We want to bring out our own robotic lawn mower, one that needs no wire buried round the lawn. It's for homeowners with up to 1,400 m² who want the whole lawn cut once in a 12-hour summer day. Plan on 50,000 a year and a build cost under 320 euros with the battery. We're an injection moulder with a hand assembly line. Our biggest press is 800 t, and we can't paint plastics. Metal parts come from our usual suppliers.

It has to cut at least 190 mm wide, at any height the owner picks from 35 to 50 mm, in steps of 3 mm or finer. It must climb 40% and mow for 1.8 hours on a charge at about 50 W average. Keep it within 720 mm long, 480 wide and 470 high with its aerial, and under 15 kg, because people will carry it by one grip. They'll also hose it down, so IPX6. When it bumps into something it must notice and stop softly. IEC 60335-2-107 applies: lifting it or hitting a stop on top must kill the blades, and that stop has to survive a 200 N slap.

Some things are fixed. The battery is our 18 V, 5.2 Ah pack: 130 x 70 x 41 mm, 800 g, with a keyed push-on socket. The charging dock touches the mower on both flanks, 262 mm across and 231 mm above ground, about 150 mm behind the nose, and gives 21 V at 3 A. The navigation kit is a panoramic camera, 54 mm across, that must see all round, a forward camera with range sensor, 106 mm wide over its ears, and a radio tag with an aerial for our garden beacons.

---

## What a day on the lawn asks for

At 0.44 m/s, with 20 mm of overlap on a 220 mm cut, the mower covers 0.2 x 0.44 x 3,600 = 317 m² an hour. So 1,400 m² takes 4.4 h, or two and a half charges. Two recharges at 3 A add at least 2 x 5.2 / 3 = 3.5 h. That leaves about four hours of the day for turns and docking.

The load cases, at the 15 kg limit:

- **Slope:** 147 N x 0.371 = 55 N, plus about 16 N of rolling drag in grass, makes 71 N.
- **Bump:** ½ x 15 x 0.44² = 1.45 J.
- **Battery:** 18 V x 5.2 Ah = 93.6 Wh, or 1.87 h at 50 W.

## What moves, and what must stay still

The cameras and charging contacts need a steady base, but the outside has to give in a bump. I therefore build a sealed body with a fixed head on it, and float a ring-shaped shell round both.

| Question | Chosen | Rejected, and why |
|---|---|---|
| Drive | Two driven rear wheels, two casters | Four driven wheels: two more gearmotors of 0.65 kg take 1.3 kg of the mass allowance, and cost more |
| Outer body | Ring that floats round a fixed head | One cover over everything: about 0.23 m² x 40 MPa = 9.2 MN, over 900 t; the cameras would also sway |
| Bump sensing | Magnets on the shell, Hall sensors inside | Plungers: each needs a moving seal through the wall |
| Cutting height | Knob under a lid | A fourth motor with its driver: no use to an owner who sets it a few times a year, and it spends the cost aim |
| Cutter | Disc with three swinging blades | Rigid bar: a stone's blow goes straight into the motor shaft |

The disc stands 152 mm ahead of the axle. Its guard is 278 mm wide and fits between the wheels' inner faces, 302 mm apart, so the blades reach back between the wheels and the body stays short.

## Climbing and steering

The 71 N on two wheels of 110 mm radius needs 71 x 0.11 / 2 = 3.9 N m each. The 42 mm planetary gearmotors give 4.5 N m rated at 38 rpm, and 5.9 N m peak.

The wheel's centre is 36.5 mm outside a ball bearing in the die-cast mount. With half the finished mower's 13.4 kg on one wheel, the 10 mm shaft sees 66 x 36.5 / 98 = 25 MPa. The wheel overhangs that bearing, so the shaft still levers on the gearbox, which it enters by 16 mm: at least 66 x 36.5 / 22.4 = 108 N. The gearbox's life under that load is to be tested.

The casters run on plain acetal bushes, which serve the cost aim. Their stems can drop 8 mm when the nose is lifted. Each carries a magnet away from a sensor inside the body; when both have gone, the motors are cut, as they are once the stop button is down 1.6 mm. A lift by the rear grip leaves the casters on the ground, so the two rear shell sensors read that one; the stretch of the feet that this needs is to be worked out.

## Cutting, and setting the height

The blade motor drives the disc directly at 2,800 rpm. The blades' corners run at 110 mm radius, so the cut is 220 mm.

The motor sits in an aluminium cup, which slides on two 10 mm rods and hangs on a screw of 30 mm lead. One turn of the knob covers 30 to 60 mm, and twelve notches make steps of 2.5 mm. So steep a screw can run back: with 20 N allowed for the cutting unit's weight, the knob sees 20 x 30 / 2π = 95 N mm. The spring ball holds at least 7 N x 24.5 = 171 N mm on its 45° notch flanks, so the weight alone can't turn the knob.

## A soft bump and a firm grip

Four rubber feet, together about 33 N/mm, carry the shell. It can move 8 mm in a head-on bump and 5 mm to the sides and in reverse. Over 8 mm the feet take ½ x 33 x 8² = 1.06 J. The wheels must brake away the other 0.39 J, a mean of 49 N; at peak torque they give 2 x 5.9 / 0.11 = 107 N. Noticing the bump takes 1 mm, which makes the mean 56 N; grip, a downhill slope and the rotors' energy are still to be worked in. Cups in the skirt close on pegs under the body to end the travel.

Once the mower stands against a wall in reverse, its wheels push with 107 N at most, which moves the shell 3.2 mm. A hit at full speed or a harder push ends on the pegs and then on a beam behind the bumper. That is no soft stop: of 1.45 J the feet take 0.41 J over 5 mm, the wheels 0.54 J at most. Reversing must be held to 0.23 m/s. When the mower hangs by its grip, 131 N shifts the shell 4 mm to the rear, inside the 8 mm that it has that way.

## Keeping a hose out

- **Tub and cover:** a silicone seal squeezed by a fifth, under 14 screws.
- **Wheel motors:** an O-ring behind each mount and a lip seal on each shaft.
- **Cutter:** a rubber bellows from cup to tub, an O-ring under the motor flange, and a V-ring on the shaft. A collar on the cup shields the V-ring.
- **Stop button and bump sensors:** magnets act through the closed cover, so they need no holes.
- **Heat:** the motor drivers sit over a finned aluminium plate that closes an opening in the floor.

## What the main pieces are made of

| Pieces | Material | Process, and what it asks of the shape |
|---|---|---|
| Tub, guard, hatches, bumper beam | PP-GF30 | Moulded; slides form the tub's two motor flanges |
| Top cover, head | PC-ABS | Moulded; a slide opens the head's window and grilles |
| Shell, skirt, bumper, trim, lid, stop button | ASA | Moulded in colour, so no paint |
| Liner | PP | Moulded; slotted screw holes let it shrink differently from the shell |
| Wheels, caster shells and carriers, disc, boot ring | PA6-GF30 | Moulded; TPE tread moulded over the wheel |
| Motor mounts, motor cup, heat sink | Aluminium A380 | Die-cast with draft; bearing and bush seats machined |
| Wheel hubs, disc hub | Sintered stainless steel | Pressed with flatted bores, then drilled and tapped |
| Blades; charging fins | Stainless 420; brass C260 | Blanked; blades hardened and ground, fins nickel-plated |
| Bellows; rim seal | EPDM; silicone | Pressed in moulds |

The tub is among the largest mouldings: 0.26 x 0.535 m x 40 MPa = 5.6 MN, about 570 t.

Gearmotors, blade motor, lead screw, rubber feet, bearings, shaft seals, magnets and connectors are bought.

## Leads that cross moving joints

The blade motor's lead has a loop for the 30 mm of height travel. The aerial and rain-sensor leads have slack for the floating shell. Leads from outside plug into four sealed sockets in the cover, so the cover is shut before the head and shell go on. The battery and charging plugs have different pitches and can't be swapped.

## Building it and getting back in

Battery plug, heat sink, caster carriers with their stems, and gearmotors go on the tub first, then the main board and the cutter with its bellows. The cover closes the body. The shell drops on with its four feet, and the skirt comes from below. Battery, guard, disc and all four wheels follow, and the head, trim and lid finish the top. Nearly all of it is screwdriver work. Battery, blades, disc and shaft V-ring can be changed from below with the body shut.

## Check against the brief

- **Size:** met, 650 x 432 x 420 mm of 720 x 480 x 470.
- **Mass:** met, 13.4 kg of 15, before the wheel brakes.
- **Cut:** met, 220 mm wide, 30 to 60 mm high, 2.5 mm steps.
- **40% slope:** torque met; grip on wet grass to be tested.
- **1.8 h:** to be checked with the wheel brakes. At 50 W only 4% is in hand, so both brakes together may draw 2 W at most (93.6 / 1.8 = 52 W). In thick grass the cutter alone can take 0.2 N m x 293 rad/s = 59 W, and the time falls below 1.6 h.
- **1,400 m² a day:** met on paper; turning time and the 20 mm overlap to be tested.
- **IPX6, IEC 60335-2-107:** to be tested.
- **Soft stop:** head-on, to be tested; in reverse, missed at full speed, so reversing must be held to 0.23 m/s.
- **200 N on the stop:** the button's rim lands on the trim and spares the sensors; strength to be tested.
- **Carrying grip:** float met; the first pull on the rear feet to be tested.
- **Dock:** met. The fins are 262 mm across at 230 to 232.5 mm, 108 to 208 mm behind the nose.
- **Pack:** missed. It is 70 mm wide, but the bay narrows to 69.9 mm at its upper edge and must be widened.
- **Navigation kit:** it fits, but the all-round view is missed by a little: the aerial, 18 mm across, and its socket, about 47 mm across, stand 452 mm from the panoramic camera and hide 2 to 6° of it. Any aerial taller than the camera hides a strip, so a question to the buyer: can the navigation work with this gap at the left rear?
- **800 t press, no painted plastics:** met, at about 570 t.
- **50,000 a year:** the processes suit it; most shaped pieces come from a mould, a die or a press tool. The hand line's time per mower is to be worked out.
- **320 euros:** not costed yet; due before release. The hand-set height, two driven wheels and plain caster bushes serve it.

Besides the all-round view, the pack's width and the reverse bump, one more need is missed, and I don't accept that: a switched-off mower must stand still on a slope. The model has no friction brake, so the mower can creep and run into someone. Before release, each wheel motor must get a brake that holds without current. On the 40% slope it has to hold 55 x 0.11 / 2 = 3 N m at the wheel, which the 139:1 gearbox brings down to 22 mN m on the motor's shaft; its price, the current that frees it and its fit are still to be worked out, as the motors' ends stand only 32 mm apart, with both leads between them.

Still open: the casters are unsealed and will wear, and grit could jam the stems' drop, so they need wipers. The liner passes the cover's nose with only about a tenth of a millimetre to spare in a full bump; mouldings vary by more, so the nose must be cut back. The cutter hangs 80 mm ahead of its lifting screw, which adds friction when the height is set; the knob's force is to be worked out.

design.py (build123d, millimetres) builds the pieces and their assembly, and ends with product, the parts list, where each made piece names the folder of its shop programs. Its other words: bodies: what moves as one, the first standing still; joins: how the copies of a body hold; joints: a tree, each at 0 in the pose drawn; stops: copies that meet at the end of a range; couples: gears, screws, belts and cables; followers: pushed along until they touch; rolls: how it runs on the floor; springs: their two ends; cables: drawn only; order: each copy with the way it comes from, and how far; show: about six seconds of the product at work; along: threaded on before the wire is fixed; yearly: how many are made in a year; spec: the ratings, loads, sizes and flows of such a product; drives: what moves each axis; tools: tool points with their payload; unit: two parts of one bought reducer or screw. Part 1 of 4:

FILE: design.py
"""Wire-free robotic lawn mower, 650 x 432 x 420. The origin lies on the ground under the rear axle; the nose points to -y, the mower's left to +x."""
import functools
import math

from build123d import *


SIDES = (1, -1)
WALL = 3.5
LEAST_DRAFT, DRAFT, DIE_DRAFT = 0.6, 1, 3
PLAY = 0.2

# Thread-forming screws (diameter, length)
BOARD_SCREW, SMALL_SCREW, SHORT_SCREW, CASE_SCREW, HEAVY_SCREW = (3, 8), (2.9, 9.5), (3.5, 9.5), (3.5, 13), (4.2, 16)
NUT_SCREW, CASTER_SCREW = (2.9, 13), (2.9, 19)
SCREW_COLLAR = (7.5, 0.7)  # DIN 968 ST2.9: it bridges the liner's slots
BOARD_T = 1.6
GASKET_T, GASKET_GAP = 1.5, 1.2
FOAM_T, FOAM_GAP = 3, 2  # the hatches seal on closed-cell EPDM foam, which takes 0.3 N a mm to squeeze by a third
SMALL_MAGNET, MAGNET = (12, 4, 3), (20, 5, 5)  # outside, bore, height
BUSH_D, BUSH_L, SWIVEL_BUSH_L, BUSH_FLANGE_D, BUSH_FLANGE_T = 12, 10, 20, 18, 1  # the lengths include the flange
GUIDE_BORE, CASTER_BORE = 10.1, 10.2  # the casters' bushes close a little in their tight seats
SWIVEL_SEAT = 11.95
INSERT_D, INSERT_L = 5, 6  # brass insert M4
TERMINAL_T, TERMINAL_L, TERMINAL_DROP, RECEPTACLE_L = 0.75, 17, 2.4, 18  # crimped ends of the fins' and the rain studs' leads
TERMINAL_WASHER = (9, 4.3, 1)  # pressed flat
M8_BULKHEAD, SMA_BULKHEAD = (10, 0.75, 13, 8, 1), (8, 0.75, 11, 6.35, 0.706)  # M8 to IEC 61076-2-104, and SMA: panel thread and pitch, flange, coupling thread and pitch
BULKHEAD_TOP, BULKHEAD_TAIL, BULKHEAD_NUT_T, ELBOW = 4, 8, 2.5, (10, 12, 24)  # the angled cable plug: across, height of its lead, length

# Shell. Control rows from the nose round the left side to the tail:
# edge of the opening, shoulder crease, lower edge, and the swell near the opening and near the shoulder.
BELT_Z = 118
SHELL_ROWS = [
    ((0, -390, 184), (0, -437, 123), (0, -437.5, BELT_Z), 2, 3),
    ((45, -390, 184), (58, -437, 123), (58, -437.5, BELT_Z), 2, 3),
    ((84, -389, 184), (103, -437, 123), (103, -437.5, BELT_Z), 2, 3),
    ((112, -388, 184), (145, -437, 123), (145.5, -437.5, BELT_Z), 1, 2),
    ((120, -361, 186), (162, -397, 123), (162.5, -397, BELT_Z), 1, 2),
    ((129, -326, 189), (183, -345, 123), (183.5, -345, BELT_Z), 1, 2),
    ((136, -300, 191), (193, -322, 123), (193.5, -322, BELT_Z), 2, 3),
    ((137, -275, 194), (193, -295, 123), (193.5, -295, BELT_Z), 2, 3),
    ((137, -240, 199), (193, -250, 123), (193.5, -250, BELT_Z), 2, 3),
    ((136, -200, 205), (193, -205, 123), (193.5, -205, BELT_Z), 2, 3),
    ((135, -165, 210), (193, -168, 123), (193.5, -166, BELT_Z), 2, 3),
    ((134, -140, 214), (193, -146, 123), (193.5, -142, BELT_Z), 2, 2),
    ((134, -126, 216), (193, -137, 123), (195, -131, BELT_Z), 2, 1),
    ((133, -114, 217), (194, -133, 131), (200, -125, BELT_Z), 1, -2),
    ((133, -100, 219), (193, -127, 154), (201, -120, 152), -2, -10),
    ((132, -82, 222), (189, -104, 195), (202, -98, 190), -10, -9),
    ((130, -56, 226), (185, -68, 226), (202, -64, 219), -4, -1),
    ((128, -22, 232), (182, -24, 242), (202, -22, 234), 0, 1),
    ((127, 2, 237), (180, 24, 241), (202, 22, 234), 1, 1),
    ((125, 24, 239), (176, 68, 233), (202, 64, 219), 1, 1),
    ((116, 40, 240), (171, 96, 230), (203, 95, 194), 1, 2),
    ((109, 51, 240), (165, 112, 230), (203, 108, 175), 1, 2),
    ((104, 59, 241), (160, 120, 230), (201, 112, 175), 1, 2),
    ((96, 72, 241), (143, 140, 233), (172, 140, 190), 1, 1),
    ((85, 90, 242), (108, 164, 236), (120, 174, 209), 1, 1),
    ((64, 90, 243), (76, 176, 238), (78, 187, 216), 1, 1),
    ((34, 90, 244), (40, 176, 239), (40, 188, 216.5), 1, 1),
    ((0, 90, 244), (0, 176, 239), (0, 188, 216.5), 1, 1),
]

SKIRT_SCREWS = [(182.5, -192), (182.5, -299), (153, -391), (60, -426.5)]
BUMPER_SCREWS = [(85, 152, 204), (140, 131, 194)]  # x, y, top of the lug
ANTENNA_AT, ANTENNA_Z, SOCKET_TOP, SOCKET_FLOOR = (102, 115), 243, 270, 3
ANTENNA_D, ANTENNA_TOP, ANTENNA_COLLAR_D, ANTENNA_COLLAR_H, ANTENNA_THREAD = 18, 420, 32, 30, 16
ANTENNA_WASHER, ANTENNA_FLAT, ANTENNA_FLANGE, ANTENNA_COUPLING = (30, 17, 3), 15, (30, 2), 12
KNURL_TEETH, KNURL_PITCH, KNURL_DEPTH = 40, 2.5, 0.4
STUDS, STUD_Z = [(-99, 107), (-99, 122)], 238.5
STUD_D, STUD_HEAD_D, STUD_HEAD_H = 4, 8, 3
STUD_L, STUD_SEAT = 17, 9  # knurled in its seat; the rest is a 4 mm bullet contact

# The liner's collar, which closes the gap round the head: control rows of its inner edge, one for each row of the shell
COLLAR_T = 3
COLLAR_ROWS = [
    (0, -371, 195), (42, -371, 195), (78, -370.5, 195), (100, -370, 195), (106, -349, 195), (113, -320, 195), (118, -298, 195),
    (122, -275, 194), (126, -240, 196), (125, -200, 202), (124, -165, 207), (123, -140, 211), (123, -126, 213), (123, -114, 214),
    (123, -100, 215), (122, -82, 218), (121, -56, 221), (121, -22, 226), (120, 2, 230), (119, 21, 232), (111, 37, 233),
    (104, 48, 233), (99, 56, 233), (91, 69, 234), (82, 85, 235), (62, 84, 237), (33, 84, 238), (0, 84, 238),
]

# Liner: it follows the inside of the shell, between these shares of the way from the opening to the shoulder
LINER_T, LINER_NOSE_T, LINER_GAP, LINER_SPAN = 3.2, 2.4, 0.3, (0.08, 0.94)
LINER_SCREWS = [(0, -414, 143), (168, -215, 146), (139, 45, 224), (0, 140, 229)]  # x, y, end of the shell's boss
LINER_CUP, LINER_DRIFT = (11.4, 6.6, 3.3), 0.0035  # across a cup, its hollow and its screw's hole; a slot's play each way, as a share of its distance from the nose's cup
LINER_SPRUE, LINER_TOP = (0, 94), 240.2  # a flat for the sprue
LINER_SOCKETS = [(54, 76, -420, -410, 134), (155, 167, -206, -176, 147)]  # x from, x to, y from, y to, underside

# The shell floats on four rubber feet, with a magnet near each of four Hall sensors  #
FLOAT, BUMP_STROKE = 5, 8  # to the sides and in reverse; head-on, where the feet (33 N/mm together) and the brakes stop the mower within the stroke
FOOT_D, FOOT_H, FOOT_PLATE, PEDESTAL_H = 15, 20, 1.5, 20
FRONT_FOOT, REAR_FOOT = (145, -300), (139, 95)
FRONT_MAGNET, REAR_MAGNET = (60, -376, 175.5), (45, 105, 207)  # x, y, end of the boss
HALL_OFFSET = 9  # each sensor lies so far inward of its magnet, along and across: every push brings a magnet nearer

# Skirt: corners (x, y, radius) of the left half of each outline
SKIRT_Z, SKIRT_CREASE_Z = 53, 88
SKIRT_FOOT = [(156, -462, 46), (216, -331, 80), (216, 0, 30)]
SKIRT_CREASE = [(155, -460.5, 45), (214.5, -331, 80), (214.5, 0, 30)]
SKIRT_TOP = [(145.5, -437.5, 38), (193.5, -322, 80), (193.5, 0, 30)]
SKIRT_END, SKIRT_TAIL, SKIRT_LEDGE = -128, -110, 15
COMB_TEETH, COMB_PITCH, COMB_TOP, COMB_BACK = 9, 23.2, 82, -432
BRACKETS, NOSE_BRACKET, PEG_D = [(149, -255), (149, -155)], (0, -394), 8
PEG_AT = (BRACKETS[0][0], BRACKETS[0][1] + (BUMP_STROKE - FLOAT) / 2)
COMB_BOSSES, SKIRT_RIB = [(1.5 * COMB_PITCH, -444), (4.5 * COMB_PITCH, -444)], (190, -290, -132)  # the rib: x, y from, y to

# Rear bumper: each line gives (y, z) at the places BUMPER_X; the top line follows the shell's seam
BUMPER_X = (0, 40, 80, 120, 160, 200)
BUMPER_LINES = [
    [(187.5, 214.5), (187.5, 214.5), (186, 213.5), (173, 206), (147, 191), (111, 171)],
    [(187, 208), (187, 208), (185.5, 207), (171, 199), (146, 185), (112.5, 168)],
    [(168, 178), (168, 178), (167, 178), (157, 175), (139, 169), (116, 162)],
    [(181, 143), (181, 143), (180, 143), (168, 142), (147, 140), (122, 137)],
    [(188, 108), (188, 108), (186, 108), (173, 109), (151, 110), (125, 112)],
    [(180, 72), (180, 72), (178, 72), (166, 72), (146, 72), (122, 72)],
]
HANDLE_HALF, HANDLE_Z, HANDLE_BACK, HANDLE_DRAFT = 64, (157, 198), 158, 5
HANDLE_FIELD, HANDLE_LIP = (38, 166, 152), (47, 174)  # the sunk field: half width, bottom, y; the lip: half length, y of the face that the fingers hook behind
SILL_HALF, SILL_W, SILL_Z = 150, 17, (72.6, 75.4)  # the flange along the bumper's lower edge
BEAM_PLAN, BEAM_Z, BEAM_T, BEAM_SCREW = [(121.5, 148.5, 2), (121.5, 158.5, 2), (100, 163.8, 10)], (76, 100), 2.4, (124, 153)
BEAM_RIBS, BUTTRESSES = (20, 55, 85), (20, 55)  # x of the beam's ribs, and of the tub's, on which it bears at the end of the float

# The top is one crown, lofted through three arcs (y, height, radius); it flattens toward the nose
CROWN_ARCS = [(-410, 253, 1300), (-150, 253, 600), (110, 248, 600)]
CROWN_HALF = 150
TRIM_PLAN = [(101, -387, 22), (128, -303, 70), (118, 20, 30), (80, 81, 22)]
WELL_PLAN = [(65, -357, 21), (65, 57, 21)]
PANEL_T = 2.5
SEAM_Y, SEAM_GAP, LID_END = -254, 1.6, 37
LID_WINDOW = (38, -222, -176)  # half width, front, rear
LID_PANE_Z, PANE_T = 249, 1.5
HINGE_Y, HINGE_Z, HINGE_X, HINGE_PIN, LID_OPENS = -272, 245, 51, 4, 100  # open, the lid leans past its centre
GOOSENECK_R, GOOSENECK_T, SPOKE_W = (19, 29), 7, 5
SPOKES, GOOSENECK_END, HEEL_REACH, GOOSENECK_SLOT = (-112, -124), -155, 33, (-28, 27)  # angles with the lid shut; lengths along y from the hinge
CRADLE_X = HINGE_X + GOOSENECK_T + 2
PANEL_HOOKS, HOOK_X, HOOK_HALF, HOOK_ROOT_Z, BARB, RELEASE_RAMP = (-337, -314), 57.5, 8, 247.5, 0.7, 55
TRIM_SCREWS = [(40, -338), (57, -230), (57, -20)]  # the middle pair stands by the lid's stops
STOP_Y, STOP_SIZE, STOP_TOP, STOP_TRAVEL = 33, (74, 44), 258, 4
STOP_LEG_X, STOP_LEG_D, STOP_SLEEVE = 20, 8, (208.5, 248.5)  # acetal legs in 40 of guide: friction takes under half of a push at a corner
STOP_WALL, STOP_SPRING_D, STOP_SPRING_WIRE = 2.5, 16.4, 1
STOP_PLATE, STOP_BOSS_Z, STOP_PEG_X, STOP_HALL_GAP = (29, 9.5), 248, 10, 15
DOME_Y, DOME_D, DOME_TOP, DOME_SCREW_R = -325, 54, 275, 12

# Head
HEAD_Z, HEAD_T = 197, 3
HEAD_FOOT = [(100, -373, 20), (119, -300, 66), (111, 18, 26), (76, 74, 18)]
HEAD_TOP, HEAD_TOP_Z = [(99, -385.5, 20), (124.5, -303, 68), (114, 19, 26), (78, 77, 18)], 254
HEAD_HOLE = [(68, -353, 8), (80, -310, 30), (80, 14, 15), (55, 62, 10)]
HEAD_SCREWS = [(80, -338), (88, -150), (88, 5)]
FRONT_WINDOW, FRONT_PANE_T = (44, 199, 247), 1  # half width, bottom, top
GRILLE_SLOTS, GRILLE_Z, GRILLE_PITCH, GRILLE_SLOT, GRILLE_X = 6, 206.5, 5.2, 2.6, (55, 92, 85)
FIN_X, FIN_Y, FIN_Z, FIN_T = 131, (-354, -254), 230, 2.5
FIN_SCREWS, FIN_BOLT = [(93, -338), (104, -272)], (103, -296)  # the bolt clamps the lead to the fin, metal on metal
FIN_FRAME, MESH_X, MESH_T, MESH_HOLE = (-358, -250, 223), (53, 83), 0.3, 1.4  # the seam round a fin: y from, y to, z
EYE_Z, EYE_FOOT_Z, EYE_SCREW = 219, 207, (49, -361)
SPEAKER_AT = (72, -361)

TUB_T = 4
TUB_PLAN = [(104, -380, 22), (118, -230, 200), (118, 131, 16)]
RIM_Z, FLANGE_W, SEAL_GROOVE = 162, 12, 2.5
FLANGE_Z = RIM_Z - SEAL_GROOVE - WALL
FLOOR_Z, SUMP_Z, SUMP_FRONT, SUMP_R = 123, 62, -31, 34
RAIL = (96, 114, -29, 53, 56)  # x from, x to, y from, y to, underside
WELL_AT, WELL_D = (99, 72), 13
COVER_SCREWS = [(30, -385.5), (119, -295), (125, -210), (125, -130), (125, -52), (125, 52), (85, 138)]
COVER_PILOT, COVER_PILOT_D, COVER_PILOT_L, SLOT_PLAY = (125, -86), 5, 14, 0.5  # the right pilot and the right guide rod stand in slots
HOOD_FOOT = [(104, -354, 18), (117, -230, 200), (117, 130, 16)]
HOOD_TOP = [(96, -351, 16), (106, -230, 200), (106, 122, 16)]
CONSOLE, CONSOLE_Z = (50, -349, -12), 229  # half width, front, rear
STOP_DECK, STOP_DECK_Z = (42, -30, 25.5), 223
FRONT_BULKHEAD, REAR_BULKHEAD = (70, -288), (75, 95)
DISPLAY_Y, KEYPAD_Y = -199, -140
BREATHER_AT = (0, 5)

# Battery bay
BAY_Y, BAY_HALF, BAY_LEDGE_HALF, BAY_LEDGE_Z, BAY_TOP = (39, 109), 66, 81, 73, 116
PACK = (-65.7, 47, 39.3, 108.7, 41)  # x from, x to, y from, y to, height
STRAP_X, STRAP_T = 74, 1.5
PLUG_AT, PLUG_THREAD, PLUG_NOSE_D, PLUG_Z = (56.5, 74), 12, 10, (97, 128)  # the pack slides onto this plug
PLUG_FLAT, PLUG_KEY = 11, 8.5  # over the flat that clocks it in the tub, and over the one that keys the pack
HATCH, HATCH_T = (90, 29, 117), 2.8
HATCH_SCREWS = [(x, y) for x in (-80, 0, 80) for y in (27, 119)]
MODULE_HATCH = [(-84, -308, 6), (-73, -296, 6), (-80, -264, 6), (-101, -264, 4), (-101, -300, 6)]
MODULE_SCREWS, MODULE_HOLE, MODULE_T = [(-85, -302), (-95, -269)], (-95, -81, -293, -278), 3

# Heat sink
SINK_HALF, SINK_Y, SINK_T, SINK_FINS, SINK_PITCH, SINK_FIN_Z = 56, (-372, -254), 4, 8, 13.2, 104
SINK_SCREWS = [(49, -369), (57, -345), (59, -281), (49, -257)]
SINK_PIPS, SINK_RAMP = [(13, -350), (17, -318), (30, -320), (17, -276), (35, -276)], 15  # pips beside the fins; the fins' noses slope
SINK_LUG_R, SINK_GATE = 5.5, 40  # a pad between the rear lugs takes the gate
SINK_HOLE, SINK_RIDGE_Y, THERMAL_PAD_T = (43, -358, -268), -300, 1.2  # the pad as fitted

# Boards: outline, height of the underside, screws  #
MAIN_BOARD, MAIN_Z, MAIN_SCREWS = (72, -362, -230), 138, [(66, -356), (66, -236)]
VISION_BOARD, VISION_Z, VISION_SCREWS = (62, -339, -251), 186, [(57, -334), (57, -256)]
DISPLAY_BOARD, DISPLAY_Z, DISPLAY_SCREWS = (44, -232, -156), 216, [(39, -227), (39, -161)]
HALL_BOARD, HALL_SCREW_X, HALL_PEG = (26, 16), -8, (-1, 5)
HALL_BOSS, LIFT_HALL, LIFT_HALL_Z = 5, (89, -340), 155.5
LCD = (62, 36, 6)

# Sockets on the boards (x, y)
MOTOR_SOCKET, BLADE_SOCKET, BATTERY_SOCKET, CHARGE_SOCKET, DISPLAY_SOCKET = (24, -242), (0, -242), (50, -244), (50, -284), (-48, -244)
REAR_SOCKET, STOP_SOCKET, LIFT_SOCKET, FRONT_SOCKET = (65, -254), (65, -268), (65, -336), (42, -355)
THERMISTOR_SOCKET, RAIN_SOCKET, LINK_SOCKET = (65, -316), (-65, -316), (-26, -330)
CHARGE_PITCH = 5  # JST NV, so that this plug and the battery's, a JST VH of 3.96, can't change places
DOME_SOCKET, EYE_SOCKET, SPEAKER_SOCKET, ANTENNA_SOCKET = (0, -326), (-50, -310), (50, -310), (50, -272)
CONSOLE_SOCKET, KEYPAD_SOCKET, HALL_SOCKET, HALL_SENSOR = (-20, -227), (0, -162), (4, 0), (10.3, 0)

# Drive wheels
WHEEL_R, TREAD_R, TREAD_T, TREAD_HALF, TRACK = 110, 100, 5, 20, 342
LUGS, LUG_ROOT, LUG_TIP = 21, 9, 2.5
CAP_R, CAP_FACE_R, CAP_FACE_Z, CAP_T, CAP_LEG_R = 89, 83, 29, 3, 80
WHEEL_SCREW_R, HUB_FACE, HUB_FLANGE, HUB_BOSS_D = 16, -14, (44, 6), 20
GEARMOTOR_D, GEARBOX_L, MOTOR_L, GEARMOTOR_PCD = 42, 52, 60, 35
SHAFT_D, SHAFT_FLAT, SHAFT_L, SHAFT_STEP, SHAFT_CHAMFER = 10, 9, 38, 18, 0.5
HUB_WEB, MOTOR_LEAD_AT, MOTOR_LEAD_BOSS = 3, 10, 3  # the web is clamped on the shaft's end; the lead leaves the motor's end face
MOUNT_X, MOUNT_HALF, MOUNT_T, MOUNT_SCREW, MOUNT_NOSE = 128, 34, 4, 26, 17.5
MOUNT_BEARING_Z, MOUNT_SEAL_Z = 3.5, 10
BONDED_SEAL, WHEEL_WASHER = (7, 4.5, 1), (9, 4.3, 0.8)

# Casters
CASTER_AT, CASTER_R, CASTER_HALF, TRAIL = (128, -350), 45, 24, 15
CASTER_HUB, CASTER_SCREW_R, CASTER_T = 11, 15, 3
STEM_D, STEM_BEND, STEM_OFFSET, STEM_KNEE_Z = 10, 12, 32, 98
CARRIER_Z, TOWER_TOP, CASTER_DROP = FLOOR_Z - WALL, 140, 8
STEM_TOP = TOWER_TOP + CASTER_DROP
CROSS_PIN, THRUST_WASHER, END_WASHER, DROP_WASHER = (3, 16), (20, 10.5, 2), (15, 5.3, 1), (15, 4.3, 1)
CARRIER_PLAN = [(100, -376, 12), (142, -376, 18), (161, -340, 20), (161, -243, 10), (67, -243, 6), (67, -300, 30)]
CARRIER_SCREWS = [(104, -251), (87, -317), (95, -369)]

# Cutting unit, drawn at the middle of its range
DISC_Y, CUT_Z, CUT_RANGE, CUT_STEPS = -152, 45, 30, 12
DISC_R, DISC_DISH, DISC_SCREW_R = 93, (27, 63), 13.5
BLADE_R, BLADE, BLADE_TIP, BLADE_HOLE, BLADE_BEVEL = 85, (36, 18, 0.8), 24.6, 6.3, 20  # pivot circle; length, width, thickness
SHOULDER = (6, 1.3)
DISC_Z = CUT_Z + SHOULDER[1]
DISC_HUB_Z, DISC_HUB, HUB_RECESS = 53, (38, 7, 18), (13, 4)  # flange d and height, boss d; room for the end screw
SHAFT_WASHER, DISC_FIT = (12, 4.3, 1), 0.04
GUARD_Z, GUARD_SKID_Z, GUARD_SCREW_R = 64, 38, 35.5
GUARD_PLAN = [(116, -108, 1), (118, 26, 1), (84, 117, 1)]
GUARD_SKID = [(111, -107.5, 3), (128, -107.5, 5), (139, -88, 10), (139, 18, 30), (97, 118, 4), (75, 118, 4), (76, 96, 25), (111, 26, 30)]
CUP_R, CUP_Z, CUP_TOP, BOOT_T = 42, 68.5, 175, 1.5
CUTTER_MOTOR, CUTTER_PCD, CUTTER_SHAFT, CUTTER_JOURNAL, CUTTER_PILOT_L = (57, 60), 46, (8, 7, 14.5), 10, 2  # d and length; the shaft end's d, flat and length
CUP_O_RING, CUP_GROOVE = (53, 1.5), 1.15  # under the blade motor, outside its screws
V_RING_BORE, V_RING_W = 9, 4.5  # V-ring VA 10: its free bore, and its fitted width (5.5 when free); the disc's hub presses its lip against the blade motor's pilot
CUP_COLLAR = (25, 4.5)  # d and height: it reaches over the disc's hub, and keeps jets and grass off the V-ring
BOOT_HOLE_R, BOOT_SCREW_R, BOOT_FOLDS = 48, 63, 4
ROD_AT, ROD_D, ROD_Z, SLEEVE_Z = (36, -86), 10, (126.5, 224), (154, 197)
KNOB_Y, KNOB_R, KNOB_Z, KNOB_TOP, DETENT_R = -72, 26, 230.3, 246, 24.5
LEAD_D, LEAD_JOURNAL, LEAD_Z, NUT = 14, 8, (128, 135, 215.7, 240), (24, 25, 40, 5, 16.5)  # nut d, length, flange d, height, screw radius


def tan(degrees):
    return math.tan(math.radians(degrees))


def polar(r, degrees, about=(0, 0)):
    return about[0] + r * math.cos(math.radians(degrees)), about[1] + r * math.sin(math.radians(degrees))


def both(points):
    """The places on the left, and their mirror images on the right."""
    return [(s * p[0], *p[1:]) for p in points for s in (SIDES if p[0] else (1,))]


def mirrored(corners, side):
    return list(corners) if side > 0 else [(-p[0], *p[1:]) for p in reversed(corners)]


def outline(corners, z=0.0, inset=0.0):
    """A closed outline at height z through corners (x, y, radius), counter-clockwise, moved inward by inset."""
    arcs = []
    for before, (x, y, r), after in zip(corners[-1:] + corners[:-1], corners, corners[1:] + corners[:1]):
        at = Vector(x, y, z)
        u, v = (at - Vector(*before[:2], z)).normalized(), (Vector(*after[:2], z) - at).normalized()
        turn = math.atan2(u.cross(v).Z, u.dot(v))
        inward = Vector(-u.Y - v.Y, u.X + v.X).normalized()
        at += inward * (inset / math.cos(turn / 2))
        r = max(r - math.copysign(1, turn) * inset, 0.3)
        leg, rise = r * abs(math.tan(turn / 2)), math.copysign(r / math.cos(turn / 2) - r, turn)
        arcs.append((at - u * leg, at + inward * rise, at + v * leg))
    return Wire([e for a, b in zip(arcs, arcs[1:] + arcs[:1]) for e in (Edge.make_three_point_arc(*a), Edge.make_line(a[2], b[0]))])


def whole(half):
    """A symmetric outline's corners, from those of its left half, nose first."""
    return list(half) + mirrored(half, -1)


def oblong(x0, x1, y0, y1, r):
    return [(x1, y0, r), (x1, y1, r), (x0, y1, r), (x0, y0, r)]


def stack(*outlines):
    return Solid.make_loft(outlines, ruled=True)


def prism(corners, z0, z1, inset=0.0, draft=0.0):
    """The outline drawn from z0 to z1; it narrows on the way by draft."""
    if not draft:
        return Solid.extrude(Face(outline(corners, z0, inset)), (0, 0, z1 - z0))
    return stack(outline(corners, z0, inset), outline(corners, z1, inset + abs(z1 - z0) * tan(draft)))


def block(x0, x1, y0, y1, z0, z1):
    return Solid.make_box(abs(x1 - x0), abs(y1 - y0), abs(z1 - z0), Plane((min(x0, x1), min(y0, y1), min(z0, z1))))


def post(at, d, z0, z1, draft=0.0):
    """A round post, d across at z0; it widens toward z1 by draft."""
    plane, high = Plane((*at[:2], z0), z_dir=(0, 0, z1 - z0)), abs(z1 - z0)
    return Solid.make_cone(d / 2, d / 2 + high * tan(draft), high, plane) if draft else Solid.make_cylinder(d / 2, high, plane)


def turned(profile, at=(0, 0)):
    """The profile (r, z) revolved about an upright axis."""
    return Solid.revolve(Face(Wire.make_polygon([(r, 0, z) for r, z in profile])), 360, Axis.Z).moved(Location((*at[:2], 0)))


def bore(at, d, mouth, end, lead=0.4, draft=0.0):
    """A hole from its mouth to its end, with a lead-in."""
    way = math.copysign(1, end - mouth)
    return turned([(0, mouth), (d / 2 + lead, mouth), (d / 2, mouth + way * lead), (d / 2 - abs(end - mouth) * tan(draft), end), (0, end)], at)


def slot_bore(at, d, mouth, end, lead):
    """A bore that is a slot along x, with a lead-in."""
    (x, y), r = at[:2], d / 2
    plan = oblong(x - r - SLOT_PLAY, x + r + SLOT_PLAY, y - r, y + r, r - 0.05)
    return stack(outline(plan, mouth, -lead), outline(plan, mouth + math.copysign(lead, end - mouth)), outline(plan, end))


def locating_bores(at, d, mouth, end, lead):
    """A round bore on the left and a slot on the right, so that their distance needn't be held."""
    return [bore(at, d, mouth, end, lead), slot_bore((-at[0], at[1]), d, mouth, end, lead)]


def pedestal(at, z):
    """The hollow pedestal of a rubber foot on a plate whose upper face is z, its hollow, and its screw's hole."""
    top = z + PEDESTAL_H
    return post(at, 14.4, top, z - 1, DRAFT), post(at, 9, top - WALL, z - WALL - 1, DRAFT), post(at, 4.5, top - WALL - 1, top + 1)


def boss(at, screw, tip, root):
    """A boss for a thread-forming screw."""
    return post(at, round(screw[0] * 4.2) / 2, tip, root, DRAFT)


def cored(at, d, seat, mouth, end, lead=0.3):
    """A hole that is straight as deep as it grips, and drafted from there to its end."""
    way, rest = math.copysign(1, end - mouth), abs(end - mouth) - seat
    return turned([(0, mouth), (d / 2 + lead, mouth), (d / 2, mouth + way * lead), (d / 2, mouth + way * seat), (d / 2 - rest * tan(LEAST_DRAFT), end), (0, end)], at)


def pilot(at, screw, mouth, end):
    d = round(0.8 * screw[0], 1)
    return cored(at, d, screw[1] - WALL, mouth, end) if abs(end - mouth) > screw[1] else bore(at, d, mouth, end, 0.3)


def bush_seat(at, mouth, end):
    """A moulded seat for a bush: a drafted lead, a straight land that grips it, and a narrower core behind."""
    way, r, deep = math.copysign(1, end - mouth), BUSH_D / 2 - 0.04, BUSH_L - BUSH_FLANGE_T + 0.3
    steps = [(0, 0), (r + 0.5, 0), (r + (deep - 3) * tan(LEAST_DRAFT), 0.35), (r, deep - 3), (r, deep), (r - 0.3, deep), (r - 0.4, abs(end - mouth)), (0, abs(end - mouth))]
    return turned([(x, mouth + way * z) for x, z in steps], at)


def clearance(at, screw, z0, z1):
    return post(at, screw[0] + 0.4, z0, z1)


def rib(a, b, thick, root, tip, draft=LEAST_DRAFT):
    """A drafted rib from a to b; it is `thick` at its root."""
    a, b = Vector(*a), Vector(*b)
    along = (b - a).normalized()
    across = Vector(-along.Y, along.X)
    edge = lambda z, less: Wire.make_polygon([p + Vector(0, 0, z) for p in (a + along * less - across * (thick / 2 - less), b - along * less - across * (thick / 2 - less), b - along * less + across * (thick / 2 - less), a + along * less + across * (thick / 2 - less))])
    return stack(edge(root, 0), edge(tip, abs(tip - root) * tan(draft)))


def slab(plane, points, z0, z1):
    """A polygon in a plane, drawn along the plane's normal."""
    return plane * Solid.extrude(Face(Wire.make_polygon([(*p, z0) for p in points])), (0, 0, z1 - z0))


def one(shape):
    """The largest solid of a result."""
    return max((s for p in (shape if isinstance(shape, list) else [shape]) for s in p.solids()), key=lambda s: s.volume)


def circle_of(r, count, start=0, about=(0, 0)):
    return [polar(r, start + 360 * k / count, about) for k in range(count)]


def rail(rows, closed=True):
    """The smooth curve that a control polygon gives."""
    rows = [Vector(p) for p in rows]
    points = [(rows[k - 1] + p * 4 + rows[(k + 1) % len(rows)]) / 6 for k, p in enumerate(rows)]
    if closed:
        return Edge.make_spline(points, periodic=True, parameters=list(range(len(rows) + 1)))
    return Edge.make_spline([rows[0], *points[1:-1], rows[-1]], [rows[1] - rows[0], rows[-1] - rows[-2]], parameters=list(range(len(rows))), scale=False)


def band(*rails):
    """The face that is lofted through these rails."""
    return Shell.make_loft([Wire([r]) for r in rails], ruled=len(rails) == 2).face()


def closed_up(faces):
    solid = Solid(Shell(faces))
    return solid if solid.volume > 0 else Solid(solid.wrapped.Reversed())


def round_trip(half):
    """The rows of the left half, and their mirror images back to the nose."""
    return [Vector(p) for p in half] + [Vector(-p.X, p.Y, p.Z) for p in map(Vector, half[-2:0:-1])]


def crown_z(x, y):
    """The height of the crown above a place."""
    weights = [math.prod((y - b[0]) / (a[0] - b[0]) for b in CROWN_ARCS if b != a) for a in CROWN_ARCS]
    return sum(w * (z - x * x / (2 * r)) for w, (_, z, r) in zip(weights, CROWN_ARCS))


@functools.cache
def crown(below=0.0):
    """All that lies under the crown, less a thickness."""
    spread = lambda a, m, b: (a, m * 2 - (a + b) / 2, b)
    arcs = [spread(*(Vector(x, y, crown_z(x, y) - below) for x in (-CROWN_HALF, 0, CROWN_HALF))) for y, _, _ in CROWN_ARCS]
    return Solid.extrude(Face.make_bezier_surface([list(spread(*rows)) for rows in zip(*arcs)]), (0, 0, -120))


# ---------------------------------------------------------------- floating shell
def run(rows, k):
    return (rows[(k + 1) % len(rows)] - rows[k]).normalized() + (rows[k] - rows[k - 1]).normalized()


def shell_line(k):
    return round_trip([row[k] for row in SHELL_ROWS])


def shell_course(t):
    """Control rows of the shell's outer face, and their normals: t is 0 at the opening and 1 at the shoulder."""
    top, shoulder = shell_line(0), shell_line(1)
    rows, across = [], []
    for k, (a, b, (*_, p, q)) in enumerate(zip(top, shoulder, SHELL_ROWS + SHELL_ROWS[-2:0:-1])):
        up = (b - a).cross(run(top, k) + run(shoulder, k)).normalized()
        rows.append(a + (b - a) * t + up * (3 * t * (1 - t) * (p * (1 - t) + q * t)))
        across.append(b - a + up * (3 * p * (1 - t) * (1 - 3 * t) + 3 * q * t * (2 - 3 * t)))
    return rows, [way.cross(run(rows, k)).normalized() for k, way in enumerate(across)]


def inward(rows, k):
    way = run(rows, k)
    return Vector(-way.Y, way.X).normalized()


@functools.cache
def shell_net(depth):
    """Six courses from the opening to the lower edge, at a depth under the outer face."""
    courses, normals = map(list, zip(*(shell_course(k / 4) for k in range(5))))
    top, shoulder, edge = courses[0], courses[-1], shell_line(2)
    rim = [(e - s).cross(run(edge, k) + run(shoulder, k)).normalized() for k, (s, e) in enumerate(zip(shoulder, edge))]
    rim = [Vector(n.X, n.Y).normalized() if e.Z == BELT_Z else n for n, e in zip(rim, edge)]
    normals[-1] = [(n + m) / (1 + n.dot(m)) for n, m in zip(normals[-1], rim)]
    normals[0] = [n - inward(top, k) * max(n.dot(inward(top, k)) + 0.1, 0) for k, n in enumerate(normals[0])]  # draft on the opening's edge
    return [[p - n * depth for p, n in zip(*pair)] for pair in zip(courses + [edge], normals + [rim])]


def shell_faces(depth):
    rails = [rail(rows) for rows in shell_net(depth)]
    return [band(*rails[:5]), band(*rails[4:])]


def shell_edge(course, depths=(0, WALL)):
    return band(*(rail(shell_net(depth)[course]) for depth in depths))


def under(rows, faces):
    """The room under faces that run from the first to the last of rows."""
    lid, floor = ([Vector(p.X * f, (p.Y + 150) * f - 150, z) for p in r] for r, f, z in ((rows[0], 0.5, 260), (rows[-1], 1.05, 90)))
    ends = [rail(lid), rail(floor)]
    return closed_up([*faces, band(ends[0], rail(rows[0])), band(rail(rows[-1]), ends[1]), *(Face(Wire([e])) for e in ends)])


def under_skin(posts, depth):
    """Each post ends parallel to the shell's outer face, at a depth under it."""
    skin, ended = shell_faces(0)[0], []
    for solid in posts:
        point, normal = skin.find_intersection_points(Axis((solid.center().X, solid.center().Y, 0), (0, 0, 1)))[0]
        normal *= math.copysign(1, normal.Z)
        ended.append(one(solid - Plane(point - normal * depth, z_dir=normal) * block(-200, 200, -200, 200, 0, 200)))
    return ended


FEET = [(*p, FLOOR_Z + PEDESTAL_H) for p in both([FRONT_FOOT])] + [(*p, FLANGE_Z + WALL + PEDESTAL_H) for p in both([REAR_FOOT])]
STUD_DISH = oblong(STUDS[0][0] - 6, STUDS[0][0] + 6, STUDS[0][1] - 6.5, STUDS[1][1] + 6.5, 5.5)


@functools.cache
def shell_features():
    """What stands on the shell, what is sunk into it from above, what hangs under it, and the holes from below."""
    socket = turned([(0, 230), (33, 230), (32.5, 234), (28.5, 237.5), (26, 241.5), (24.8, ANTENNA_Z + 4), (23.5, SOCKET_TOP - 1.5), (22.5, SOCKET_TOP), (20, SOCKET_TOP), (19.4, ANTENNA_Z), (0, ANTENNA_Z)], ANTENNA_AT)
    gap = Plane.XZ * prism([(9, ANTENNA_Z + 1, 6), (13, 290, 1), (-13, 290, 1), (-9, ANTENNA_Z + 1, 6)], -40, 40)
    socket = one(socket.cut(gap.moved(Location((*ANTENNA_AT, 0))), *under_skin([post(ANTENNA_AT, 70, 220, 250)], WALL / 2)))
    posts = [boss(p, CASE_SCREW, BELT_Z, 160) for p in both(SKIRT_SCREWS)]
    posts += [boss(p, HEAVY_SCREW, p[2], 250) for p in both(BUMPER_SCREWS)] + [boss(p, CASE_SCREW, p[2], 250) for p in both([REAR_MAGNET])]
    posts += [post(p, 10, p[2] + FOOT_H, 250, DRAFT) for p in FEET]
    posts += [boss(p, SMALL_SCREW, p[2], p[2] + 25) for p in both(LINER_SCREWS)]
    hanging = under_skin(posts, WALL / 2) + [prism(STUD_DISH, STUD_Z - 3, STUD_Z - 0.3, -2, -DRAFT)]
    hanging += [post(p, 8, STUD_Z - STUD_SEAT, STUD_Z - 1, DRAFT) for p in STUDS]
    holes = [pilot(p, CASE_SCREW, BELT_Z, 150) for p in both(SKIRT_SCREWS)]
    holes += [pilot(p, HEAVY_SCREW, p[2], p[2] + 35.5) for p in both(BUMPER_SCREWS)] + [pilot(p, CASE_SCREW, p[2], p[2] + 31) for p in both([REAR_MAGNET])]
    holes += [cored(p, INSERT_D, INSERT_L, p[2] + FOOT_H, 250, 0.2) for p in FEET]
    holes += [pilot(p, SMALL_SCREW, p[2], p[2] + 25) for p in both(LINER_SCREWS)]
    holes = under_skin(holes, 0.8 * WALL)
    holes += [turned([(0, 226), (28.4, 226), (28, 232.5), (24, 236.5), (22, ANTENNA_Z - SOCKET_FLOOR), (0, ANTENNA_Z - SOCKET_FLOOR)], ANTENNA_AT), d_shape(ANTENNA_THREAD + 0.4, ANTENNA_FLAT + 0.4, 238, ANTENNA_Z).moved(Location(ANTENNA_AT))]
    holes += [post(p, STUD_D - 0.08, STUD_Z - STUD_SEAT, STUD_Z) for p in STUDS]
    return [socket], [prism(STUD_DISH, STUD_Z, 243, 0, -10)], hanging, holes


def make_shell():
    standing, sunk, hanging, holes = shell_features()
    with BuildPart() as shell:
        add(closed_up([*shell_faces(0), shell_edge(-1), *shell_faces(WALL), shell_edge(0)]))
        add(standing + hanging)
        add(sunk + holes, mode=Mode.SUBTRACT)
    return shell.part

@functools.cache
def liner_net(share):
    """The collar's two courses, then five under the shell to the outer edge; share is 0 on the upper face and 1 on the lower."""
    (first, last), depth = LINER_SPAN, WALL + LINER_GAP
    top = shell_net(WALL)[0]
    drop = [Vector(0, 0, COLLAR_T / max(n.Z, 0.65)) for n in shell_course(first)[1]]
    collar = [(round_trip(COLLAR_ROWS), 0.4), ([p - Vector(0, 0, LINER_GAP) for p in top], 0)]
    net = [[p - (drop[k] - inward(top, k) * lean) * share for k, p in enumerate(course)] for course, lean in collar]
    for k in range(5):
        rows, normals = shell_course(first + (last - first) * k / 4)
        ways = [n - inward(rows, j) * max(n.dot(inward(rows, j)) + 0.1, 0) for j, n in enumerate(normals)]  # draft on the outer edge
        net.append([p - n * depth - way * (share * (LINER_NOSE_T if p.Y < TUB_PLAN[0][1] else LINER_T)) for p, n, way in zip(rows, normals, ways)])
    return net


def liner_faces(share):
    rails = [rail(rows) for rows in liner_net(share)]
    return [band(*rails[:2]), band(*rails[1:3]), band(*rails[2:])]


def liner_edge(course):
    return band(*(rail(liner_net(share)[course]) for share in (0, 1)))


def liner_slot(at, d, z0, z1):
    """A drafted post, d across at z0. At the nose's cup, which locates the liner, it is round; elsewhere it is a slot that points there, so that the distance needn't be held."""
    away = Vector(*at[:2]) - Vector(*LINER_SCREWS[0][:2])
    if not away.length:
        return post(at, d, z0, z1, DRAFT)
    r, play = d / 2, LINER_DRIFT * away.length
    return Plane((*at[:2], 0), x_dir=away, z_dir=(0, 0, 1)) * prism(oblong(-r - play, r + play, -r, r, r - 0.05), z0, z1, 0, -DRAFT)


@functools.cache
def liner_features():
    """The sprue's flat, the screws' cups, the four sockets and the front magnets' bosses; the cups' hollows; the pilot holes and the openings for the shell's bosses."""
    seats, room = both(LINER_SCREWS), under(liner_net(0.5)[:3], liner_faces(0.5)[:2])
    frames = [(mirrored(oblong(*plan, 2.8), s), z) for *plan, z in LINER_SOCKETS for s in SIDES]
    sockets = [one(prism(plan, z, z + 30, 0.3, -LEAST_DRAFT) - prism(plan, z - 1, z + 31, 2, LEAST_DRAFT)) for plan, z in frames]
    cup_d, hollow_d, hole_d = LINER_CUP
    hanging = under_skin([liner_slot(p, cup_d, p[2] - LINER_T, p[2] + 25) for p in seats] + sockets, WALL + LINER_GAP + LINER_NOSE_T / 2)
    hanging += [one(boss(p, CASE_SCREW, p[2], 200) & room) for p in both([FRONT_MAGNET])]
    hollows = [one(liner_slot(p, hole_d, p[2] - LINER_T, p[2] + 1) + liner_slot(p, hollow_d, p[2], p[2] + 25)) for p in seats]
    rounds = [(p, 13, 120) for p in both(SKIRT_SCREWS)] + [(p, 14.5, 220) for p in both(BUMPER_SCREWS + [REAR_MAGNET])]
    rounds += [(p, 20, 152) for p in both([FRONT_FOOT])] + [(p, 15.5, 220) for p in both([REAR_FOOT])] + [(ANTENNA_AT, 53, 220)]
    rounds += [((x, y - BUMP_STROKE), 13, 150) for x, y in both(COVER_SCREWS[:1])]  # in a bump they pass over the cover's front screws
    holes = [post(p, d, z, z + 40, -DRAFT) for p, d, z in rounds] + [prism(STUD_DISH, 225, 245, -4.2, DRAFT)]
    holes += [pilot(p, CASE_SCREW, p[2], p[2] + 11.5) for p in both([FRONT_MAGNET])]
    return post(LINER_SPRUE, 7, LINER_TOP, LINER_TOP - 1.5, 10), hanging, hollows, holes


def make_liner():
    flat, hanging, hollows, holes = liner_features()
    with BuildPart() as liner:
        add(closed_up([*liner_faces(0), liner_edge(-1), *liner_faces(1), liner_edge(0)]))
        add([flat, *hanging])
        add(hollows + holes, mode=Mode.SUBTRACT)
    return liner.part


def skirt_body(depth):
    """The skirt as a solid, at a depth under its outer face."""
    foot, crease, top = map(whole, (SKIRT_FOOT, SKIRT_CREASE, SKIRT_TOP))
    return stack(outline(foot, SKIRT_Z - depth, depth), outline(crease, SKIRT_CREASE_Z - depth / 3, depth), outline(top, BELT_Z - depth, depth / 2))


def skirt_end():
    """The room of the wheels, behind the skirt."""
    return slab(Plane.YZ, [(SKIRT_TAIL + 0.5, 30), (SKIRT_TAIL - 1, SKIRT_CREASE_Z - 3), (SKIRT_TAIL - 3.5, SKIRT_CREASE_Z - 1), (SKIRT_END + 2, SKIRT_CREASE_Z - 1), (SKIRT_END, 150), (60, 150), (60, 30)], -260, 260)


def comb_notch():
    half = (COMB_TEETH + 1) * COMB_PITCH / 2
    return Plane.XZ * prism([(half + 1, 20, 1), (half - 0.5, COMB_TOP, 9), (0.5 - half, COMB_TOP, 9), (-half - 1, 20, 1)], 456.5, 500)


def skirt_cup(at, grown):
    """The room in which a chassis peg floats, grown by a wall."""
    (x, y), across, along = at, PEG_D / 2 + FLOAT + grown, (PEG_D + FLOAT + BUMP_STROKE) / 2 + grown
    return oblong(x - across, x + across, y - along, y + along, across - 0.2)


def make_skirt():
    ledge_z, cup_r, room = BELT_Z - WALL, PEG_D / 2 + FLOAT, skirt_body(WALL / 2)
    seats = both(BRACKETS) + [NOSE_BRACKET]
    with BuildPart() as skirt:
        add(skirt_body(0))
        add([skirt_body(WALL), prism(whole(SKIRT_TOP), 112, 120, SKIRT_LEDGE, 2)], mode=Mode.SUBTRACT)
        add(comb_notch(), mode=Mode.SUBTRACT)
        # The comb: an apron behind the notch and its teeth
        half = (COMB_TEETH + 1) * COMB_PITCH / 2
        fins = [rib((-half - 2, -453.5), (half + 2, -453.5), 2.6, 100, 68)]
        fins += [rib((x, -460.6), (x, COMB_BACK), 3, BELT_Z, SKIRT_Z + 2) for x in (COMB_PITCH * (k - (COMB_TEETH - 1) / 2) for k in range(COMB_TEETH))]
        fins += [rib((s * (half + 1.5), -460.6), (s * (half + 1.5), COMB_BACK), 3, BELT_Z, SKIRT_Z + 2) for s in SIDES]
        fins += [one(post(p, 7, COMB_TOP + 3, BELT_Z, LEAST_DRAFT) - post(p, 3.6, COMB_TOP, BELT_Z + 1, -LEAST_DRAFT)) for p in both(COMB_BOSSES)]
        fins += [rib((s * SKIRT_RIB[0], SKIRT_RIB[1]), (s * SKIRT_RIB[0], SKIRT_RIB[2]), 2.2, BELT_Z - 2, 105) for s in SIDES]
        # Ribbed brackets; the front pair's cups go round the chassis pegs and end the float
        for x, y in seats:
            out = Vector(math.copysign(1, x), 0) if x else Vector(0, -1)
            at, side, reach, spread = Vector(x, y), Vector(-out.Y, out.X), 32 if x else 31, (22 if y > -200 else 30)
            ends = [at + side * (s * (cup_r + 1)) for s in SIDES], [at + out * reach + side * (s * spread) for s in SIDES]
            add(prism([(p.X, p.Y, 0.5) for p in (ends[0][1], ends[1][1], ends[1][0], ends[0][0])], BELT_Z, ledge_z, 0, 2))
            lines = [(a - side * s * 1.6, b - side * s * 1.6) for s, a, b in zip(SIDES, *ends)] + [(at + out * (cup_r + 1), at + out * (66 if x else 36))]
            lines += [(b - side * s * 1.6 - out, b - side * s * 1.6 + out * 34) for s, b in zip(SIDES, ends[1]) if x]
            fins += [rib((a.X, a.Y), (b.X, b.Y), 2.2, BELT_Z - 2, 103 - k / 2) for k, (a, b) in enumerate(lines)]
            add(prism(skirt_cup((x, y), 2.6), BELT_Z, 102, 0, DRAFT))
        inside = one(skirt_body(0.6) - block(-300, 300, -500, 0, BELT_Z - 1, 130))
        add([one(f & (inside if f.center().Y < -430 else room)) for f in fins])
        add([prism(skirt_cup(p, 0.1), BELT_Z, 104.5, 0, LEAST_DRAFT) for p in seats], mode=Mode.SUBTRACT)
        add([clearance(p, CASE_SCREW, ledge_z - 1, BELT_Z + 1) for p in both(SKIRT_SCREWS)] + [skirt_end()], mode=Mode.SUBTRACT)
    return skirt.part


def bumper_body(outer, inner, lines=BUMPER_LINES, xs=BUMPER_X):
    """What lies between two copies of the bumper's face, each moved forward."""
    xs = [-x for x in xs[:0:-1]] + list(xs)
    a, b = ([rail([(x, y - depth, z) for x, (y, z) in zip(xs, line[:0:-1] + line)], closed=False) for line in lines] for depth in (outer, inner))
    faces = [band(*rails[i:j]) for rails in (a, b) for i, j in ((0, 2), (1, 3), (2, 5), (4, 6))] + [band(a[0], b[0]), band(a[-1], b[-1])]
    return closed_up(faces + [Face(Wire([e for f in faces for e in f.edges() if s * e.center().X > xs[-1] - 1])) for s in SIDES])


def handle_pocket(depth):
    """The carrying grip's recess, grown by depth."""
    return Plane.XZ * prism(oblong(-HANDLE_HALF, HANDLE_HALF, *HANDLE_Z, 15), -195, depth - HANDLE_BACK, -depth - 1.5, HANDLE_DRAFT)


def handle_field(depth):
    """The sunk field in the back of the recess, grown by depth."""
    half, low, y = HANDLE_FIELD
    return Plane.XZ * prism(oblong(-half, half, low, HANDLE_Z[1] + 6, 5), depth - HANDLE_BACK - 0.5, depth - y, -depth * tan(30), 30)


def handle_window():
    """The recess has no roof ahead of its lip: the fingers go up there and hook behind the lip."""
    (half, y), front = HANDLE_LIP, 140
    roof = HANDLE_Z[1] + 1.2 - (195 - front) * tan(HANDLE_DRAFT)
    return Plane.XZ * prism(oblong(-half, half, roof, roof + 18, 3.5), -front, -y, 0, HANDLE_DRAFT)


def shelf(x0, x1, z0, z1, y, reach):
    """A level plate that grows forward out of the bumper. It has its sizes at y."""
    return Plane.XZ * prism(oblong(x0, x1, z0, z1, 0.8), -y - 40, reach - y, -40 * tan(0.52), 0.52)


def make_bumper():
    ahead, seats = bumper_body(WALL / 2, 90), both(BUMPER_SCREWS)
    with BuildPart() as bumper:
        add(bumper_body(0, WALL))
        lugs = [shelf(x - 12, x + 12, z - WALL, z, y, 8) for x, y, z in seats]
        gussets = [Plane.XZ * rib((x + s * 9, z - 16), (x + s * 9, z - 1), 2.8, -y - 40, 7 - y) for x, y, z in seats for s in SIDES]
        ribs = [Plane.XZ * rib((x, BEAM_Z[0] + 4), (x, 150), 2, -190, -BEAM_PLAN[-1][1] - PLAY) for x, in both([(20,), (75,)])]
        add([one(s & ahead) for s in [handle_pocket(WALL), *lugs, *gussets, *ribs]] + [handle_field(WALL)])
        add(one(shelf(-SILL_HALF, SILL_HALF, *SILL_Z, BEAM_SCREW[1], 30) & bumper_body(WALL / 2, SILL_W)))
        add([handle_pocket(0), handle_field(0), handle_window()], mode=Mode.SUBTRACT)
        add([clearance(p, HEAVY_SCREW, p[2] - WALL - 1, p[2] + 1) for p in seats], mode=Mode.SUBTRACT)
        notches = [[(x + 2.2, y - 14, 0.5), (x + 1.95, y + 2.2, 1.8), (x - 1.95, y + 2.2, 1.8), (x - 2.2, y - 14, 0.5)] for x, y in both([BEAM_SCREW])]
        add([prism(notch, SILL_Z[0] - 2, SILL_Z[1] + 2) for notch in notches], mode=Mode.SUBTRACT)
    return bumper.part


def make_bumper_beam():
    """It backs the bumper's ribs, and takes a push from behind into the tub."""
    (low, high), plan, seats = BEAM_Z, whole(BEAM_PLAN), both([BEAM_SCREW])
    with BuildPart() as beam:
        add(prism(plan, low, high, 0, LEAST_DRAFT))
        add(prism(plan, low - 1, high - BEAM_T, BEAM_T, LEAST_DRAFT), mode=Mode.SUBTRACT)
        add([rib((s * x, BEAM_PLAN[0][1] + 1), (s * x, BEAM_PLAN[-1][1] - 1), 1.8, high - 1, low + 2) for x in BEAM_RIBS for s in SIDES])
        add([post(p, 7, high - 0.5, SILL_Z[1], LEAST_DRAFT) for p in seats])
        add([pilot(p, CASE_SCREW, SILL_Z[1], high - 3) for p in seats], mode=Mode.SUBTRACT)
    return beam.part


def make_rain_stud():
    with BuildPart() as stud:
        with BuildSketch(Plane.XZ):
            with BuildLine():
                Polyline((0, STUD_HEAD_H), (0, -STUD_L), (STUD_D / 2 - 0.3, -STUD_L), (STUD_D / 2, 0.5 - STUD_L), (STUD_D / 2, 0), (STUD_HEAD_D / 2, 0), (STUD_HEAD_D / 2, 0.8))
                TangentArc((0, STUD_HEAD_H), (STUD_HEAD_D / 2, 0.8), tangent=(1, 0))
            make_face()
        revolve(axis=Axis.Z)
    return stud.part


# ---------------------------------------------------------------- head, trim, lid and stop button
HEAD_LEAN = math.degrees(math.atan((HEAD_FOOT[0][1] - HEAD_TOP[0][1]) / (HEAD_TOP_Z - HEAD_Z)))
FACE = Plane((0, HEAD_FOOT[0][1], HEAD_Z), x_dir=(1, 0, 0), z_dir=(0, -1, -tan(HEAD_LEAN)))  # the head's leaning front
WELL_Z = CONSOLE_Z + PANEL_T
FIN_SEATS = both([(*p, FIN_Z) for p in FIN_SCREWS])


def up_the_face(z):
    return (z - HEAD_Z) / math.cos(math.radians(HEAD_LEAN))


def head_body(depth):
    body = stack(outline(whole(HEAD_FOOT), HEAD_Z, depth), outline(whole(HEAD_TOP), HEAD_TOP_Z, depth))
    return one(body & block(-200, 200, -400, 100, HEAD_Z + depth, 300))


def front_pane_outline(gap):
    half, low, high = FRONT_WINDOW
    return oblong(-half - gap, half + gap, up_the_face(low) - gap, up_the_face(high) + gap, 1.5)


def head_openings():
    """Window and grilles; a slide draws them forward."""
    half, low, high = FRONT_WINDOW
    inner, bottom, top = GRILLE_X
    cuts = [Plane.XZ * prism(oblong(3 - half, half - 3, low + 4, high - 4, 2), 392, 368.5, -0.3, DRAFT)]
    for k in range(GRILLE_SLOTS):
        z, outer = GRILLE_Z + k * GRILLE_PITCH, bottom + (top - bottom) * k / (GRILLE_SLOTS - 1)
        cuts += [Plane.XZ * prism(mirrored(oblong(inner, outer, z - GRILLE_SLOT / 2, z + GRILLE_SLOT / 2, 1.1), s), 390, 364 + k, -0.15, LEAST_DRAFT) for s in SIDES]
    return cuts


def fin_notch(side):
    return prism(mirrored(oblong(98, 160, *FIN_Y, 0.5), side), FIN_Z, 275, -0.1, -DRAFT)


def fin_seams():
    """The fine groove that frames each fin."""
    y0, y1, z = FIN_FRAME
    frame = lambda inset: Plane.YZ * prism(oblong(y0, y1, z, 270, 2), -140, 140, inset)
    return one(frame(0) - frame(0.8)).cut(head_body(0.2)).solids()


def make_head():
    floor = HEAD_Z + HEAD_T
    with BuildPart() as head:
        add(one(head_body(0) & crown(WALL + 0.1)))
        add([head_body(HEAD_T), prism(whole(HEAD_HOLE), HEAD_Z - 1, floor + 1)], mode=Mode.SUBTRACT)
        rebate = Solid.extrude(FACE * Face(outline(front_pane_outline(PLAY), -FRONT_PANE_T - 0.05)), (0, -6, 0))
        add([*head_openings(), rebate, *map(fin_notch, SIDES), *fin_seams()], mode=Mode.SUBTRACT)
        add([boss(p, CASE_SCREW, p[2], floor - 1) for p in FIN_SEATS] + [boss(p, SMALL_SCREW, EYE_FOOT_Z, floor - 1) for p in both([EYE_SCREW])])
        add([pilot(p, CASE_SCREW, p[2], floor + 1) for p in FIN_SEATS] + [pilot(p, SMALL_SCREW, EYE_FOOT_Z, floor - 0.7) for p in both([EYE_SCREW])], mode=Mode.SUBTRACT)
        add([clearance(p, CASE_SCREW, HEAD_Z - 1, floor + 1) for p in both(HEAD_SCREWS)], mode=Mode.SUBTRACT)
    return head.part


def sheet_piece(corners, thick, holes=(), openings=()):
    """A flat piece: its outline, round holes (x, y, d) and openings."""
    with BuildPart() as flat:
        with BuildSketch():
            add(Face(outline(corners)))
            for x, y, d in holes:
                with Locations((x, y)):
                    Circle(d / 2, mode=Mode.SUBTRACT)
            for opening in openings:
                add(Face(outline(opening)), mode=Mode.SUBTRACT)
        extrude(amount=thick)
    return flat.part


FRONT_PANE = front_pane_outline(0)
LID_PANE = oblong(-LID_WINDOW[0] - 3, LID_WINDOW[0] + 3, LID_WINDOW[1] - 3, LID_WINDOW[2] + 3, 7)
DISPLAY_PANE = oblong(-36, 36, -22, 22, 4)
FIN_PLAN = [(FIN_X, FIN_Y[0], 5), (FIN_X, FIN_Y[1], 3), (96, FIN_Y[1], 3), (82, FIN_Y[0], 3)]
FIN_HOLES = [(*p, 4.2) for p in (*FIN_SCREWS, FIN_BOLT)]


def make_front_pane():
    return sheet_piece(FRONT_PANE, FRONT_PANE_T)


def make_lid_pane():
    return sheet_piece(LID_PANE, PANE_T)


def make_display_pane():
    return sheet_piece(DISPLAY_PANE, FRONT_PANE_T)


def make_charging_fin():
    return sheet_piece(FIN_PLAN, FIN_T, FIN_HOLES)


def fin_cover(side):
    """It lies on the contact, leaves its rim bare, and closes the notch in the head."""
    z = FIN_Z + FIN_T
    plan = mirrored([(FIN_X - 5, FIN_Y[0] + 4, 3), (FIN_X - 5, FIN_Y[1] - 4, 2), (97, FIN_Y[1] - 4, 2), (86, FIN_Y[0] + 4, 2)], side)
    wall = prism(whole(HEAD_TOP), z + 1, 250, 3, DRAFT).cut(prism(whole(HEAD_TOP), z, 251, 5.4, -DRAFT))
    with BuildPart() as cover:
        add(prism(plan, z, z + 2))
        add(one(one(wall & prism(plan, z, 252, 0.3, DRAFT)) & crown(WALL + 0.3)))
        add([clearance((side * x, y), CASE_SCREW, z - 1, z + 3) for x, y in FIN_SCREWS] + [post((side * FIN_BOLT[0], FIN_BOLT[1]), 9, z - 1, z + 3)], mode=Mode.SUBTRACT)
    return cover.part


def make_left_fin_cover():
    return fin_cover(1)


def make_right_fin_cover():
    return fin_cover(-1)


def well(depth):
    """The trim's well, grown by depth."""
    return prism(whole(WELL_PLAN), WELL_Z - depth, 270, 0.5 - depth, -1.5)


def make_trim():
    low, high = STOP_SLEEVE
    legs = both([(STOP_LEG_X, STOP_Y)])
    with BuildPart() as trim:
        add(prism(whole(TRIM_PLAN), 225, 270))
        add(crown(), mode=Mode.INTERSECT)
        add(crown(WALL), mode=Mode.SUBTRACT)
        add(one(well(PANEL_T) & crown(WALL / 2)))
        add(well(0), mode=Mode.SUBTRACT)
        # Cradles for the lid's pins, and sleeves for the stop button's legs  #
        add([rib((s * CRADLE_X, HINGE_Y - 6), (s * CRADLE_X, HINGE_Y + 6), 3, WELL_Z - 1, HINGE_Z + HINGE_PIN / 2) for s in SIDES])
        add([turned([(0, low), (6.5, low), (6.9, CONSOLE_Z + 1), (6.6, high), (0, high)], p) for p in legs])
        r = HINGE_PIN / 2 + 0.1
        cuts = [Plane.YZ * prism([(HINGE_Y + r + 0.05, HINGE_Z - r, r - 0.05), (HINGE_Y + r + 0.3, 250, 0.3), (HINGE_Y - r - 0.3, 250, 0.3), (HINGE_Y - r - 0.05, HINGE_Z - r, r - 0.05)], s * HINGE_X, s * (CRADLE_X + 3)) for s in SIDES]
        cuts += [bore(p, STOP_LEG_D + 1.2, high, low, 0.3, LEAST_DRAFT) for p in legs]
        slots = [oblong(-45, 45, -228, -38, 8), oblong(-8, 8, -2, 12, 3)] + [mirrored(oblong(HINGE_X - 0.8, HINGE_X + GOOSENECK_T + 0.4, *(HINGE_Y + y for y in GOOSENECK_SLOT), 0.8), s) for s in SIDES]
        slots += [mirrored(oblong(HOOK_X - 4, HOOK_X + 0.15, y - HOOK_HALF - 1, y + HOOK_HALF + 1, 0.5), s) for s in SIDES for y in PANEL_HOOKS]
        cuts += [prism(slot, CONSOLE_Z - 1, WELL_Z + 0.5) for slot in slots] + [post((0, DOME_Y), DOME_D + 2, CONSOLE_Z - 1, WELL_Z + 1)]
        add(cuts + [clearance(p, CASE_SCREW, CONSOLE_Z - 1, WELL_Z + 1) for p in both(TRIM_SCREWS)], mode=Mode.SUBTRACT)
    return trim.part


def crowned_plate(corners):
    return one(one(prism(corners, 235, 270) & crown()) - crown(PANEL_T))
